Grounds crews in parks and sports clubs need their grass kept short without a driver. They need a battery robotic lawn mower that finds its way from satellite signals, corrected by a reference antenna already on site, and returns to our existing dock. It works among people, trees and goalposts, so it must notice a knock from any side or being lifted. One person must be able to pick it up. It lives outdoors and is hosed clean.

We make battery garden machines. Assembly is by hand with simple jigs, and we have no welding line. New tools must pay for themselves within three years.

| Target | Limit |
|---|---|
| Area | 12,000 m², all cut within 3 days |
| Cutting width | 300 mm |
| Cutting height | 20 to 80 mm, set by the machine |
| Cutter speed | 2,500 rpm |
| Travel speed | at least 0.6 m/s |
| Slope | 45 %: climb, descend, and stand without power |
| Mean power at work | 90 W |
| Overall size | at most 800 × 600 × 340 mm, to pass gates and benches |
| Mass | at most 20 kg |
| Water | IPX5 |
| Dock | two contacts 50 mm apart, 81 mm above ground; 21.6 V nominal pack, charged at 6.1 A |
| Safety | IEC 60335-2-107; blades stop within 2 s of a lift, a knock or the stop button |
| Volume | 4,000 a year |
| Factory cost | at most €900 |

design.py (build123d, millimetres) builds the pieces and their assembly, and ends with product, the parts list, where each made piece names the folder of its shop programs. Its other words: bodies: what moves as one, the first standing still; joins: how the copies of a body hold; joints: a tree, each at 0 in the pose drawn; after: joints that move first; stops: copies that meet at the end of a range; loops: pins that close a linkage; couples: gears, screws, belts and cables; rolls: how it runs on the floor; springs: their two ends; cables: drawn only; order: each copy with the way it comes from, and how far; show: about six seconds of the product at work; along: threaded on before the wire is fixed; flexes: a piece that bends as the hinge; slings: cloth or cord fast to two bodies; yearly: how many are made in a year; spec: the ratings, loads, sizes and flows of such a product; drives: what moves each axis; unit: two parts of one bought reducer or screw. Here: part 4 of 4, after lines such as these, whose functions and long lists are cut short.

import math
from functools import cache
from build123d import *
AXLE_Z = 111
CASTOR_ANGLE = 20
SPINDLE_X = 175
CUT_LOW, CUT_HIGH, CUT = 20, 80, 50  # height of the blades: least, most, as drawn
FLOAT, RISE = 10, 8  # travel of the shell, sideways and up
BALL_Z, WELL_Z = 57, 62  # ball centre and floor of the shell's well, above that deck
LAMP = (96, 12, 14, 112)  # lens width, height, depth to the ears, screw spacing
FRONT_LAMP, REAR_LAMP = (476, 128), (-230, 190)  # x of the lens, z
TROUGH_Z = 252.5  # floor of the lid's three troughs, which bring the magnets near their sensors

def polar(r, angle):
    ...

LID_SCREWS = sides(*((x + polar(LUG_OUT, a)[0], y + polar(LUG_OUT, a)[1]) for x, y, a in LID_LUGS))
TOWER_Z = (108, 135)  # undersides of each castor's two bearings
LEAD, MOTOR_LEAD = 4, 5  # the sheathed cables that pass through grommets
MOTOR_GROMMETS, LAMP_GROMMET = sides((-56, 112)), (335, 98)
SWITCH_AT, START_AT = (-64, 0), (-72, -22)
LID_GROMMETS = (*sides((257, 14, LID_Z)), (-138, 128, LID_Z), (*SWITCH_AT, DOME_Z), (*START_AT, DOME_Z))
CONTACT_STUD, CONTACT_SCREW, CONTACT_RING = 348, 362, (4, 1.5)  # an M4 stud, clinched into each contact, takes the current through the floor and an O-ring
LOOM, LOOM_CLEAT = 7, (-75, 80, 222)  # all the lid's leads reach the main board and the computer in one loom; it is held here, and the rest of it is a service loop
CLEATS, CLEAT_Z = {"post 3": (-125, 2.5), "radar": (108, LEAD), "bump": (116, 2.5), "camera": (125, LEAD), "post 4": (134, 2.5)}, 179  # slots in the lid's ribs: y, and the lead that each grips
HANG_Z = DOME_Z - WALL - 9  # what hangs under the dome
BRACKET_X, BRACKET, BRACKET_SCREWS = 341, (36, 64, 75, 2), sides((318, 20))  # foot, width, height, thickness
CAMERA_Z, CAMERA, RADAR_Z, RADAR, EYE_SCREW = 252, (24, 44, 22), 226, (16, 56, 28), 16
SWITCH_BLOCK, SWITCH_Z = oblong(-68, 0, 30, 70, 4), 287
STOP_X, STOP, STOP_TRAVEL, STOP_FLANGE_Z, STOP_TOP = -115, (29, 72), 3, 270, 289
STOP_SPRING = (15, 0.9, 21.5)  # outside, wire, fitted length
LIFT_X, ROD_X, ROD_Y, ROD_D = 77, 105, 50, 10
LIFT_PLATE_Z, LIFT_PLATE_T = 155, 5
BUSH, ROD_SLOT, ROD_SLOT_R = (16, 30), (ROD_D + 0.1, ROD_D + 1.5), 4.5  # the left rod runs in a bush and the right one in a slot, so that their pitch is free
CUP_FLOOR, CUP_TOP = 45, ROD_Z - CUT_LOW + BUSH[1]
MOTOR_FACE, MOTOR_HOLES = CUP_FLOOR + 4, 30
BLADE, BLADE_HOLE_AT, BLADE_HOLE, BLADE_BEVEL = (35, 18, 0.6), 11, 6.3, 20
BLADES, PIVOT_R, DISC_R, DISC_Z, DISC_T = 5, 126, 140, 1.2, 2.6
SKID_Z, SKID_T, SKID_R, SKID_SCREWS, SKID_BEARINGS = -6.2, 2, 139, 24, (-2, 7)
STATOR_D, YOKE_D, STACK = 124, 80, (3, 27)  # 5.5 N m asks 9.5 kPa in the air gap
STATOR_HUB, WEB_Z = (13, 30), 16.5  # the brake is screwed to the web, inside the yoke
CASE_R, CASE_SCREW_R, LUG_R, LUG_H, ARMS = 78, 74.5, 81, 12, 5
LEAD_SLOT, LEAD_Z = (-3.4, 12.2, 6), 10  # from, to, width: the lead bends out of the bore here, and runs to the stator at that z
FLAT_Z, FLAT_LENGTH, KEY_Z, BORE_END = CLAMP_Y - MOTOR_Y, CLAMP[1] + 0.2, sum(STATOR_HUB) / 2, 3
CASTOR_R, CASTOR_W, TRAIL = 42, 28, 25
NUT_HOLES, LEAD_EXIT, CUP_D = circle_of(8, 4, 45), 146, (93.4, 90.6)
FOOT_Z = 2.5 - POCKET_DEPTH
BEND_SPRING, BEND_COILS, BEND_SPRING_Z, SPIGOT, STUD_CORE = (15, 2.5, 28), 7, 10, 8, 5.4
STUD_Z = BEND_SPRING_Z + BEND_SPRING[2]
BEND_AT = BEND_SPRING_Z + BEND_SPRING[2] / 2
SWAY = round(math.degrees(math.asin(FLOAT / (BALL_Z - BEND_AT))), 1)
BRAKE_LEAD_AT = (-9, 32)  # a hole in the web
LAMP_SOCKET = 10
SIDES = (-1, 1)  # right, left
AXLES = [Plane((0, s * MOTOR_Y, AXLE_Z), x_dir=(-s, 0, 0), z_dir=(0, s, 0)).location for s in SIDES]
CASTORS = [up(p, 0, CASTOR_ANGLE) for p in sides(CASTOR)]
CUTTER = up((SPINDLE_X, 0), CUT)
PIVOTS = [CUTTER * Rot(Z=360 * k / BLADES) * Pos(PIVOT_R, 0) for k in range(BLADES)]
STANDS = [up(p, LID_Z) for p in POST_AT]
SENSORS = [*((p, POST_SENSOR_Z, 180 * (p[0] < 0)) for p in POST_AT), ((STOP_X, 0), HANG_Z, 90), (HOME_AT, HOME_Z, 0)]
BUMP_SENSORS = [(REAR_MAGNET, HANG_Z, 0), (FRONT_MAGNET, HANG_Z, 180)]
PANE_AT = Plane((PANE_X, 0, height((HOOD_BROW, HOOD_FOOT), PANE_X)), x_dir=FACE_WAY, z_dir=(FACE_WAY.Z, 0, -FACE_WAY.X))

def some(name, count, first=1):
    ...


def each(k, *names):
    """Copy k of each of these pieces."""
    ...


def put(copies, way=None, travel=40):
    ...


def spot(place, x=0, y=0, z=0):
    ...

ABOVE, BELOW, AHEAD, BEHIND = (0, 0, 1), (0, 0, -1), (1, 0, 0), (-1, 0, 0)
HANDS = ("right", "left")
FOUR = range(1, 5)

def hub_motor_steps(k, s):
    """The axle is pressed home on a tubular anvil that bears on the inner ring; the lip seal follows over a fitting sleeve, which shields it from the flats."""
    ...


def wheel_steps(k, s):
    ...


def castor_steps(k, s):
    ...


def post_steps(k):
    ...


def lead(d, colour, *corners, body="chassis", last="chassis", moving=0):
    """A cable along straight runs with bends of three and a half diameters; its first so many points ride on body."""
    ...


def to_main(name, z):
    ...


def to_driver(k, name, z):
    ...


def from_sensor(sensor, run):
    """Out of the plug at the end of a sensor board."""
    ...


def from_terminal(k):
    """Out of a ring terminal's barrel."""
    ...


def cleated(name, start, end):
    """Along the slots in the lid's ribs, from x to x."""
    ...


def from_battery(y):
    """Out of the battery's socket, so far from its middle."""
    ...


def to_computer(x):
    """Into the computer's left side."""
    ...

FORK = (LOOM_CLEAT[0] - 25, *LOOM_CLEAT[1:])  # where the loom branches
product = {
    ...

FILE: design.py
    "bodies": {
        "chassis": ["Tub-1"],
        **{f"{hand} wheel": [*each(k, "Wheel", "Tread", "Wheel trim", "Hub cap", "Motor housing", "End plate", "Rotor ring", "Hub motor rotor magnets", "Brake disc", "Shaft seal", "Hub O-ring"), *some("Hub bearing outer ring", 2, 2 * k - 1),
                             *some("End plate screw", ARMS, ARMS * (k - 1) + 1), *some("Wheel screw, thread lock", ARMS, ARMS * (k - 1) + 1)] for k, hand in enumerate(HANDS, 1)},
        **{f"{hand} castor": [*each(k, "Castor stem", "Castor fork", "Stem nut", "Castor pin", "Castor spacer", "Pin nut", "Stem washer", "Stem screw"), *some("Castor bearing inner ring", 2, 2 * k - 1),
                              *some("Castor wheel bearing inner ring", 2, 2 * k - 1), *some("Castor washer", 2, 2 * k - 1)] for k, hand in enumerate(HANDS, 1)},
        **{f"{hand} castor wheel": [f"Castor wheel-{k}", *some("Castor wheel bearing outer ring", 2, 2 * k - 1)] for k, hand in enumerate(HANDS, 1)},
        "carriage": [*each(1, "Motor cup", "Home magnet", "Blade guard", "Cutter motor", "Motor O-ring", "Lead nut", "Guide bush", "Foot ring"), *some("Lead nut screw", 4), *some("Cutter motor screw", 3), *some("Guard screw", 3)],
        "lead screw": ["Lead screw-1"],
        "disc": [*each(1, "Cutting disc", "Cutter motor shaft", "Drive hub", "Set screw", "V-ring", "Skid spacer", "Spindle washer", "Spindle screw"), *some("Skid bearing inner ring", 2), *some("Disc screw", 3), *some("Blade screw", BLADES), *some("Blade insert", BLADES)],
        **{f"blade {k}": [f"Blade-{k}"] for k in range(1, BLADES + 1)},
        "skid plate": [*each(1, "Skid plate", "Skid hub"), *some("Skid bearing outer ring", 2), *some("Skid screw", 3)],
        "plungers": [*some("Plunger", 4), *some("Plunger magnet", 4)],
        **{f"spring {k}": [f"Bending spring-{k}"] for k in FOUR},
        **{f"stud {k}": each(k, "Ball stud", "Keeper washer", "Keeper screw") for k in FOUR},
        "shell": [*each(1, "Shell", "Nose bumper", "Rear bumper", "Front cover", "Rear cover", "Cross strip", "Sensor housing", "Grip insert", "Camera window", "Right side insert", "Left side insert"), *some("Bump magnet", 2), *some("Buffer", 2),
                  *some("Ball socket", 4), *some("Lamp", 2), *some("Lamp screw", 4), *some("Grip screw", 2), *some("Cover screw", 16), *some("Sensor housing screw", 4), *some("Bumper screw", 8)],
        "stop button": each(1, "Stop button", "Stop magnet"),
    },
    "joins": [
        ["Camera window-1", "Sensor housing-1", "glue"], ["Battery pad-1", "Battery strap-1", "glue"],
        ["Bump magnet-1", "Cross strip-1", "glue"], ["Bump magnet-2", "Front cover-1", "glue"], ["Stop magnet-1", "Stop button-1", "glue"], ["Home magnet-1", "Motor cup-1", "glue"],
        *[[f"Ball socket-{k}", "Shell-1" if k < 3 else "Front cover-1", "snap"] for k in FOUR],
        *[[name, "Tub-1", "snap"] for name in ("Tub grommet-1", *some("Motor grommet", 2))], *[[name, "Lid-1", "snap"] for name in (*some("Lid grommet", len(LID_GROMMETS)), "Breather-1")],
        *[[f"Hub bearing inner ring-{n}", f"Axle-{(n + 1) // 2}", "press"] for n in FOUR],
        *[[f"Hub bearing outer ring-{n}", f"{'End plate' if n % 2 else 'Motor housing'}-{(n + 1) // 2}", "press"] for n in FOUR],
        *[[f"Castor bearing outer ring-{n}", "Tub-1", "press"] for n in FOUR], *[[f"Castor bearing inner ring-{n}", f"Castor stem-{(n + 1) // 2}", "press"] for n in FOUR],
        *[[*each(k, a, b), how] for k in (1, 2) for a, b, how in (("Shaft seal", "End plate", "press"), ("Lead seal", "Axle", "press"), ("Rotor ring", "Motor housing", "press"), ("Hub motor rotor magnets", "Rotor ring", "glue"), ("Circlip", "Axle", "snap"), ("Tread", "Wheel", "overmould"), ("Hub cap", "Wheel", "snap"))],
        *[[f"Dust cap-{k}", "Tub-1", "press"] for k in (1, 2)], ["Guide bush-1", "Motor cup-1", "glue"], ["V-ring-1", "Cutter motor shaft-1", "press"],
        *[[f"Castor wheel bearing outer ring-{n}", f"Castor wheel-{(n + 1) // 2}", "press"] for n in FOUR],
        *[[*each(k, "Contact stud", "Charge contact"), "press"] for k in (1, 2)], *[[f"Buffer-{k}", "Shell-1", "clamp"] for k in (1, 2)],
        *[[name, "Cutting disc-1", "press"] for name in some("Blade insert", BLADES)],
        *[[name, "Skid hub-1", "press"] for name in some("Skid bearing outer ring", 2)], ["Bellows band-1", "Cutter bellows-1", "clamp"], ["Cutter bellows-1", "Tub-1", "press"],
        *[[*each(k, a, b), how] for k in FOUR for a, b, how in (("Plunger magnet", "Plunger", "glue"), ("Post bellows", "Post cap", "press"))],
    ],
    "joints": [
        *[{"name": f"{hand} wheel", "type": "hinge", "on": "chassis", "moves": f"{hand} wheel", "at": spot(place, z=KEY_Z), "axis": [0, 1, 0]} for hand, place in zip(HANDS, AXLES)],
        *[{"name": f"{hand} castor swivel", "type": "hinge", "on": "chassis", "moves": f"{hand} castor", "at": spot(place, z=TOWER_Z[0] + 3.5), "axis": [0, 0, 1]} for hand, place in zip(HANDS, CASTORS)],
        *[{"name": f"{hand} castor wheel", "type": "hinge", "on": f"{hand} castor", "moves": f"{hand} castor wheel", "at": spot(place, -TRAIL, 0, CASTOR_R), "axis": [*polar(1, 90 + CASTOR_ANGLE), 0]} for hand, place in zip(HANDS, CASTORS)],
        {"name": "cutter lift", "type": "slide", "on": "chassis", "moves": "carriage", "at": [ROD_X, ROD_Y, CUT + CUP_TOP - BUSH[1] / 2], "axis": [0, 0, 1], "range": [CUT_LOW - CUT, CUT_HIGH - CUT]},
        {"name": "lead screw", "type": "hinge", "on": "chassis", "moves": "lead screw", "at": [LIFT_X, 0, LIFT_PLATE_Z], "axis": [0, 0, 1]},
        {"name": "cutter spindle", "type": "hinge", "on": "carriage", "moves": "disc", "at": spot(CUTTER, z=MOTOR_FACE), "axis": [0, 0, 1]},
        *[{"name": f"blade {k}", "type": "hinge", "on": "disc", "moves": f"blade {k}", "at": spot(place, z=BLADE[2] / 2), "axis": [0, 0, 1]} for k, place in enumerate(PIVOTS, 1)],
        {"name": "skid plate", "type": "hinge", "on": "disc", "moves": "skid plate", "at": spot(CUTTER, z=SKID_BEARINGS[1]), "axis": [0, 0, 1]},
        {"name": "shell lift", "type": "slide", "on": "chassis", "moves": "plungers", "at": spot(STANDS[0]), "axis": [0, 0, 1], "range": [0, RISE]},  # each plunger can also rise alone
        *[{"name": f"post {k} {way}", "type": "hinge", "on": below, "moves": above, "at": spot(place, z=BEND_AT), "axis": about, "range": [-SWAY, SWAY], "after": {f"post 1 {other}": 0}, "flexes": f"Bending spring-{k}"}
          for k, place in enumerate(STANDS, 1) for way, other, below, above, about in (("lengthwise", "sideways", "plungers", f"spring {k}", [0, 1, 0]), ("sideways", "lengthwise", f"spring {k}", f"stud {k}", [1, 0, 0]))],
        {"name": "shell", "type": "ball", "on": "stud 1", "moves": "shell", "at": spot(STANDS[0], z=BALL_Z), "axis": [0, 0, 1], "range": [-25, 25]},
        {"name": "stop button", "type": "slide", "on": "chassis", "moves": "stop button", "at": [STOP_X, 0, STOP_FLANGE_Z + 3], "axis": [0, 0, -1], "range": [0, STOP_TRAVEL]},
    ],
    "loops": [{"type": "ball", "between": [f"stud {k}", "shell"], "at": spot(STANDS[k - 1], z=BALL_Z), "axis": [0, 0, 1]} for k in (2, 3, 4)],
    "stops": [
        {"joint": "cutter lift", "at": CUT_LOW - CUT, "between": ["Motor cup-1", "Lift plate-1"]}, {"joint": "cutter lift", "at": CUT_HIGH - CUT, "between": ["Motor cup-1", "Tie bar-1"]},
        {"joint": "shell lift", "at": 0, "between": ["Plunger-1", "Lid-1"]}, {"joint": "shell lift", "at": RISE, "between": ["Plunger-1", "Post cap-1"]},
        {"joint": "stop button", "at": 0, "between": ["Stop button-1", "Console-1"]}, {"joint": "stop button", "at": STOP_TRAVEL, "between": ["Stop button-1", "Lid-1"]},
    ],
    "couples": [{"follows": "lead screw", "drive": "cutter lift", "ratio": -360 / 2, "between": ["Lead screw-1", "Lead nut-1"], "unit": True}],
    "drives": [
        *[{"joint": f"{hand} wheel", "by": each(k, "Hub motor stator", "Hub motor rotor magnets"), "rated": 5.5, "peak": 12, "speed": 360, "brake": True} for k, hand in enumerate(HANDS, 1)],
        {"joint": "cutter lift", "by": ["Lift motor-1", "Lead screw-1"], "rated": 100, "peak": 200, "speed": 4},
        {"joint": "cutter spindle", "by": ["Cutter motor-1", "Cutter motor shaft-1"], "rated": 0.45, "peak": 0.58, "speed": 15000},  # the peak is what its driver's 10 A give
    ],
    "rolls": {"along": [1, 0, 0], "wheels": [*([f"{hand} wheel", f"Tread-{k}"] for k, hand in enumerate(HANDS, 1)), *([f"{hand} castor wheel", f"Castor wheel-{k}"] for k, hand in enumerate(HANDS, 1))]},
    "springs": [
        {"copy": "Stop spring-1", "from": ["chassis", [STOP_X, 0, TROUGH_Z]], "to": ["stop button", [STOP_X, 0, TROUGH_Z + STOP_SPRING[2]]]},
        *[{"copy": f"Lift spring-{k}", "from": ["plungers", spot(place, z=FOOT_Z)], "to": ["chassis", spot(place)]} for k, place in enumerate(STANDS, 1)],
        *[{"copy": f"Bending spring-{k}", "from": ["plungers", spot(place, z=BEND_SPRING_Z)], "to": [f"stud {k}", spot(place, z=STUD_Z)]} for k, place in enumerate(STANDS, 1)],
    ],
    "slings": [["Cutter bellows-1", "chassis", "carriage"], *([f"Post bellows-{k}", "chassis", f"stud {k}"] for k in FOUR)],
    # Battery 21.6 V (18 to 25.2), 20 A fuse. The charge contacts feed it 6.1 A through a switch and a diode; the controller reads the pack's thermistor and charges only from 0 to 45 C.
    # Logic rail, 2 A, from the battery through the main switch, or from the dock: both lamps, and the 5 V 3 A converter for vision computer, camera, radar and radio.
    # 3.3 V 0.3 A: controller, inertial unit, stop circuit, six Hall sensor boards, two bump boards.
    # Driver boards 1 and 2 run the hub motors, read their linear Hall sensors and thermistors, and open their brakes (0.56 A, then 0.28; wound for the empty pack, and pulsed above it); 3 runs the cutter.
    # The stop button, a lost magnet, or any broken or shorted wire of its sensor clears a latch, which opens the drive rail and drops the enable line; only the start button sets it again.
    # The controller drops the enable line as well, on lift, bump or tilt. Without it, or without power, the springs close both brakes and each board shorts its motor's windings for 2 s at least.
    # Camera and radar slow the mower to 0.25 m/s near an obstacle ahead; the float and the two buffers take what is left.
    # If both miss it, the shell meets it at up to 0.7 m/s; the soft nose which that needs isn't drawn yet.
    # The controller never reverses faster than 0.25 m/s.
    "cables": [
        lead(6, "red", *from_battery(-5), (205, -140, 168), (16, -140, 168), *to_main("battery", 168)),
        lead(2.5, "white", *from_battery(5), (200, -134, 168), (22, -134, 168), *to_main("pack", 168)),
        lead(LEAD, "red", *from_terminal(1), (CONTACT_STUD, -114, 142), (280, -116, 142), (225, -148, 165), (10, -148, 160), (-42, -80, 160), *to_main("charge", 160)),
        lead(LEAD, "black", *from_terminal(2), (358, -28, 142), (356, -119, 142), (282, -121, 142), (226, -153, 165), (7, -153, 159), (-47, -82, 160), *to_main("charge", 160)),
        lead(4, "red", *to_main("power 1", 158)[::-1], *to_driver(1, "power", 158)),
        lead(4, "red", *to_main("power 2", 176)[::-1], (40, 60, 176), *to_driver(2, "power", 160)),
        lead(4, "red", *to_main("power 3", 165)[::-1], (44, -110, 161), *to_driver(3, "power", 158)),
        lead(3, "grey", *to_main("drive 1", 168)[::-1], (34, -80, 172), *to_driver(1, "signal", 152)),
        lead(3, "grey", *to_main("drive 2", 152)[::-1], *to_driver(2, "signal", 152)),
        lead(3, "grey", *to_main("drive 3", 181)[::-1], (30, -70, 181), (50, -116, 168), *to_driver(3, "signal", 150)),
        *[lead(MOTOR_LEAD, "black", spot(place, 0, YOKE_D / 2, LEAD_Z), spot(place, z=LEAD_Z), (0, s * 119, AXLE_Z), (-24, y, 90), (x, y, 88), (x, y, 152), (30, s * 132, 152), (90, s * 132, 152), *to_driver(k, "phases", 152))
          for k, (place, s, (x, y)) in enumerate(zip(AXLES, SIDES, MOTOR_GROMMETS), 1)],
        *[lead(2, "blue", spot(place, *BRAKE_LEAD_AT, WEB_Z), spot(place, *BRAKE_LEAD_AT, LEAD_Z - 1), spot(place, -1, 24, LEAD_Z - 1)) for place in AXLES],  # the brake's cores join the motor's lead
        *[lead(d, colour, (70, s * 132, 152), (90, s * 132, 152), *to_driver(k, name, 152)) for k, s in enumerate(SIDES, 1) for d, colour, name in ((2.5, "grey", "hall"), (2, "blue", "brake"))],  # and branch off it again
        lead(2.5, "grey", (SPINDLE_X + 5.8, -24, CUT + MOTOR_FACE + 58), (SPINDLE_X + 5.8, -24, CUT + LEAD_EXIT), (SPINDLE_X + 5.8, -75, CUT + LEAD_EXIT), (131, -77, 178), (147, -121, 157), (210, -121, 157), *to_driver(3, "hall", 157), body="carriage", moving=4),
        lead(5, "black", (SPINDLE_X + 10, -24, CUT + MOTOR_FACE + 58), (SPINDLE_X + 10, -24, CUT + LEAD_EXIT), (SPINDLE_X + 10, -80, CUT + LEAD_EXIT), (136, -80, 178), (150, -116, 157), (210, -116, 157), *to_driver(3, "phases", 157), body="carriage", moving=4),
        lead(3, "blue", (LIFT_X - 21.15, 0, 150), (36, 0, 150), *to_main("lift", 150)),
        lead(2.5, "yellow", *from_sensor(SENSORS[5], 12), (12, -40, 152), *to_main("home", 150)),
        lead(LOOM, "black", *to_main("lid", 165)[::-1], (-125, 25, 165), (-125, FORK[1], 165), (-35, FORK[1], 165), (-35, *FORK[1:]), FORK),  # the lid lifts 200 before it is taut
        lead(5, "white", *to_main("lid", 154)[::-1], (-45, 86, 154), *to_computer(8)),  # the loom's branch: 5 V and data from the main board, and the cores of camera, radar and radio
        lead(2.5, "yellow", *from_sensor(SENSORS[0], 16), (-10, -110, 170), (-40, -70, 214), (-100, 10, 214), FORK),
        lead(2.5, "yellow", *from_sensor(SENSORS[1], 16), (-10, 110, 170), (-12, 62, 200), (-84, 62, 212), FORK),
        lead(2.5, "yellow", *from_sensor(SENSORS[2], 14), *cleated("post 3", 215, -20), (-30, -88, CLEAT_Z), (-46, -70, 217), (-104, 10, 217), FORK),
        lead(2.5, "yellow", *from_sensor(SENSORS[3], 14), *cleated("post 4", 215, -20), (-62, 88, CLEAT_Z), FORK),
        lead(2.5, "yellow", *from_sensor(SENSORS[4], 14), (STOP_X, -57, 222), FORK),
        lead(2.5, "yellow", *from_sensor(BUMP_SENSORS[0], 14), (-33, -62, 222), (-92, 30, 222), FORK),
        lead(2.5, "yellow", *from_sensor(BUMP_SENSORS[1], 14), (229, 70, CLEAT_Z), *cleated("bump", 215, -20), (-50, 88, CLEAT_Z), FORK),
        *[lead(LEAD, "black", (*p, SWITCH_Z - 15), (*p, 230), (-100, 45, 228), FORK) for p in (SWITCH_AT, START_AT)],
        lead(LEAD, "black", (FRONT_LAMP[0] - LAMP[2] - LAMP_SOCKET, 0, FRONT_LAMP[1]), (430, 0, FRONT_LAMP[1]), (410, 70, 100), (370, 98, 96), (335, 98, 96), (335, 98, 142), (260, 92, 146), (215, 96, 160), *to_main("front lamp", 160), body="shell", moving=2),
        lead(LEAD, "black", (REAR_LAMP[0] + LAMP[2] + LAMP_SOCKET, 0, REAR_LAMP[1]), (-188, 0, REAR_LAMP[1]), (-178, 95, 205), (-138, 128, 215), (-138, 128, 167), (-100, 100, 167), FORK, body="shell", moving=2),
        *[lead(LEAD, "black", (BRACKET_X, 0, z), (315, 0, z), (x, y, z - 10), (x, y, 166), (*bend, 168), *cleated(name, 205, -20), (back, 88, CLEAT_Z), FORK)
          for (x, y, _z), (name, z, bend, back) in zip(LID_GROMMETS, (("radar", RADAR_Z, (234, 84), -43), ("camera", CAMERA_Z, (240, 100), -56)))],
        lead(2.5, "black", (0, 15, HANG_Z - 6), (0, 15, 226), (0, 55, 226), (0, 55, HANG_Z - 7)),
        lead(3, "white", (25, 65, HANG_Z - 7), (25, 65, 218), (-90, 56, 218), FORK),
    ],
    "order": [
        put("Tub-1"),
        *[step for k, s in enumerate(SIDES, 1) for step in castor_steps(k, s)],
        *[step for k in (1, 2) for step in ({"group": f"contact {k}", "steps": [put(f"Charge contact-{k}"), put(f"Contact stud-{k}", BELOW, 25), put(f"Contact O-ring-{k}", ABOVE, 25)]}, put(f"@contact {k}", BELOW, 30))],
        put(some("Contact screw", 2), BELOW, 20), put(some("Contact nut", 2), ABOVE, 20), put(some("Ring terminal", 2), ABOVE, 20), put(some("Terminal nut", 2), ABOVE, 20), put("Tub grommet-1", BELOW, 15),
        put("Cutter bellows-1", ABOVE, 70), put("Bellows band-1", ABOVE, 30),
        put(["Main board-1", *some("Driver board", 3), "Vision computer-1"], ABOVE, 40), put([*some("Board screw", 18), *some("Computer screw", 4)], ABOVE, 40),
        put("Sensor board-6", ABOVE, 20), put(some("Home sensor screw", 2), ABOVE, 20),
        {"group": "lift", "steps": [put("Lift plate-1"), put(some("Guide rod", 2), ABOVE, 10), put(some("Rod screw, thread lock", 2), BELOW, 20),
                                    {"put": each(1, "Lift motor", "Lead screw", "Lead nut"), "from": [0, 0, -1], "travel": 110}, put(some("Lift motor screw", 4), ABOVE, 15)]},
        put("@lift", ABOVE, 50), put(some("Lift plate screw", 4), ABOVE, 20),
        {"group": "carriage", "steps": [put("Motor cup-1"), put("Guide bush-1", ABOVE, 35), put("Home magnet-1", BELOW, 10), put("Motor O-ring-1", ABOVE, 130), put(each(1, "Cutter motor", "Cutter motor shaft"), ABOVE, 180),
                                        put("V-ring-1", BELOW, 55), put("Drive hub-1", BELOW, 50), put("Set screw-1", AHEAD, 20)]},
        put("@carriage", ABOVE, 210), put(some("Lead nut screw", 4), ABOVE, 15), put("Tie bar-1", ABOVE, 15), put(some("Tie bar screw", 2), ABOVE, 20),
        put("Foot ring-1", BELOW, 55), put(some("Cutter motor screw", 3), BELOW, 55),
        *[step for k, s in enumerate(SIDES, 1) for step in hub_motor_steps(k, s)],
        put("Battery-1", ABOVE, 40), {"group": "strap", "steps": [put("Battery strap-1"), put("Battery pad-1", BELOW, 45)]}, put("@strap", ABOVE, 45), put(some("Strap screw", 2), ABOVE, 20),
        {"group": "camera", "steps": [put("Camera bracket-1"), put(["Camera-1", "Radar-1"], AHEAD, 15), put(some("Camera screw", 4), BEHIND, 15)]},
        {"group": "stop button", "steps": [put("Stop button-1"), put("Stop magnet-1", BELOW, 10)]},
        {"group": "console", "steps": [put("Console-1"), put(["Main switch-1", "Start button-1"], ABOVE, 25), put(some("Switch nut", 2), BELOW, 30), put("@stop button", BELOW, 35), put("Stop spring-1", BELOW, 20)]},
        {"group": "lid", "steps": [put("Lid-1"), put([*some("Sensor board", 5), *some("Bump board", 2), "RTK antenna-1", "Radio module-1"], BELOW, 115),
                                   put([*some("Sensor screw", 14), *some("Radio screw", 4)], BELOW, 115), put("@camera", ABOVE, 20), put(some("Bracket screw", 2), ABOVE, 20),
                                   put([*some("Lid grommet", len(LID_GROMMETS)), "Breather-1"], ABOVE, 15), put("@console", ABOVE, 20), put(some("Console screw", 2), ABOVE, 25)]},
        put("Cord seal-1", ABOVE, 115), put("@lid", ABOVE, 115), put(some("Lid screw", len(LID_SCREWS)), ABOVE, 20),
        *[step for k, s in enumerate(SIDES, 1) for step in wheel_steps(k, s)],
        put("Blade guard-1", BELOW, 50), put(some("Guard screw", 3), BELOW, 50),
        {"group": "disc", "steps": [put("Cutting disc-1"), put(some("Blade insert", BLADES), ABOVE, 10), put(some("Blade", BLADES), BELOW, 10), put(some("Blade screw", BLADES), BELOW, 15)]},
        put("@disc", BELOW, 50), put(some("Disc screw", 3), BELOW, 50),
        {"group": "skid hub", "steps": [put("Skid hub-1"), put(each(1, "Skid bearing inner ring", "Skid bearing outer ring"), BELOW, 25), put("Skid spacer-1", ABOVE, 15),
                                        put(each(2, "Skid bearing inner ring", "Skid bearing outer ring"), ABOVE, 15)]},
        put("@skid hub", BELOW, 25), put("Spindle washer-1", BELOW, 15), put("Spindle screw-1", BELOW, 25), put("Skid plate-1", BELOW, 10), put(some("Skid screw", 3), BELOW, 15),
        *[step for k in FOUR for step in post_steps(k)],
        {"group": "sensor housing", "steps": [put("Sensor housing-1"), put("Grip insert-1", BELOW, 70), put(some("Grip screw", 2), BELOW, 20), put("Camera window-1", PANE_AT.z_dir, 15)]},
        {"group": "front cover", "steps": [put("Front cover-1"), put("@sensor housing", BELOW, 125), put(some("Sensor housing screw", 4), BELOW, 30), put(some("Ball socket", 2, 3), BELOW, 35), put("Bump magnet-2", BELOW, 10)]},
        {"group": "cross strip", "steps": [put("Cross strip-1"), put("Bump magnet-1", BELOW, 10)]},
        {"group": "nose bumper", "steps": [put("Nose bumper-1"), put("Lamp-1", BEHIND, 80), put(some("Lamp screw", 2), BEHIND, 20)]},
        {"group": "rear bumper", "steps": [put("Rear bumper-1"), put("Lamp-2", AHEAD, 60), put(some("Lamp screw", 2, 3), AHEAD, 20)]},
        {"group": "shell", "steps": [put("Shell-1"), put(some("Ball socket", 2), BELOW, 30), put(some("Buffer", 2), BEHIND, 15), put(["Right side insert-1", "Left side insert-1"], ABOVE, 60), put("@cross strip", ABOVE, 30), put("Rear cover-1", ABOVE, 30), put("@front cover", ABOVE, 100),
                                     put(some("Cover screw", 16), BELOW, 30), put("@nose bumper", AHEAD, 90), put("@rear bumper", BEHIND, 200), put(some("Bumper screw", 8), BELOW, 30)]},
        put("@shell", ABOVE, 260), *[{"put": [f"Keeper washer-{k}"], "path": [[0, s * 5.5, 0], [0, 0, 40]]} for k, s in enumerate(SIDES, 1)], put(some("Keeper washer", 2, 3), ABOVE, 25), put(some("Keeper screw", 4), ABOVE, 30),
    ],
    "show": [
        {"move": {"cutter lift": CUT_HIGH - CUT}, "seconds": 0.8},
        {"move": {"cutter lift": CUT_LOW - CUT, "cutter spindle": -720}, "seconds": 1.2},
        {"move": {"roll": 500, "cutter spindle": -3600}, "seconds": 2, "steady": True},
        {"move": {"post 1 lengthwise": -12, "post 1 sideways": 0}, "seconds": 0.3},
        {"move": {"roll": 420, "post 1 lengthwise": 0, "post 1 sideways": 0}, "seconds": 0.5},
        {"move": {"shell lift": RISE, "cutter lift": 0}, "seconds": 0.6},
        {"move": {"shell lift": 0, "stop button": STOP_TRAVEL}, "seconds": 0.5},
        {"move": {"stop button": 0}, "seconds": 0.4},
    ],
    "spec": {"grams": 17400, "size": [720, None, None], "volts": 21.6, "watts": 90, "ip": 5, "rpm": 2500, "use": "outdoor, wet"},
}
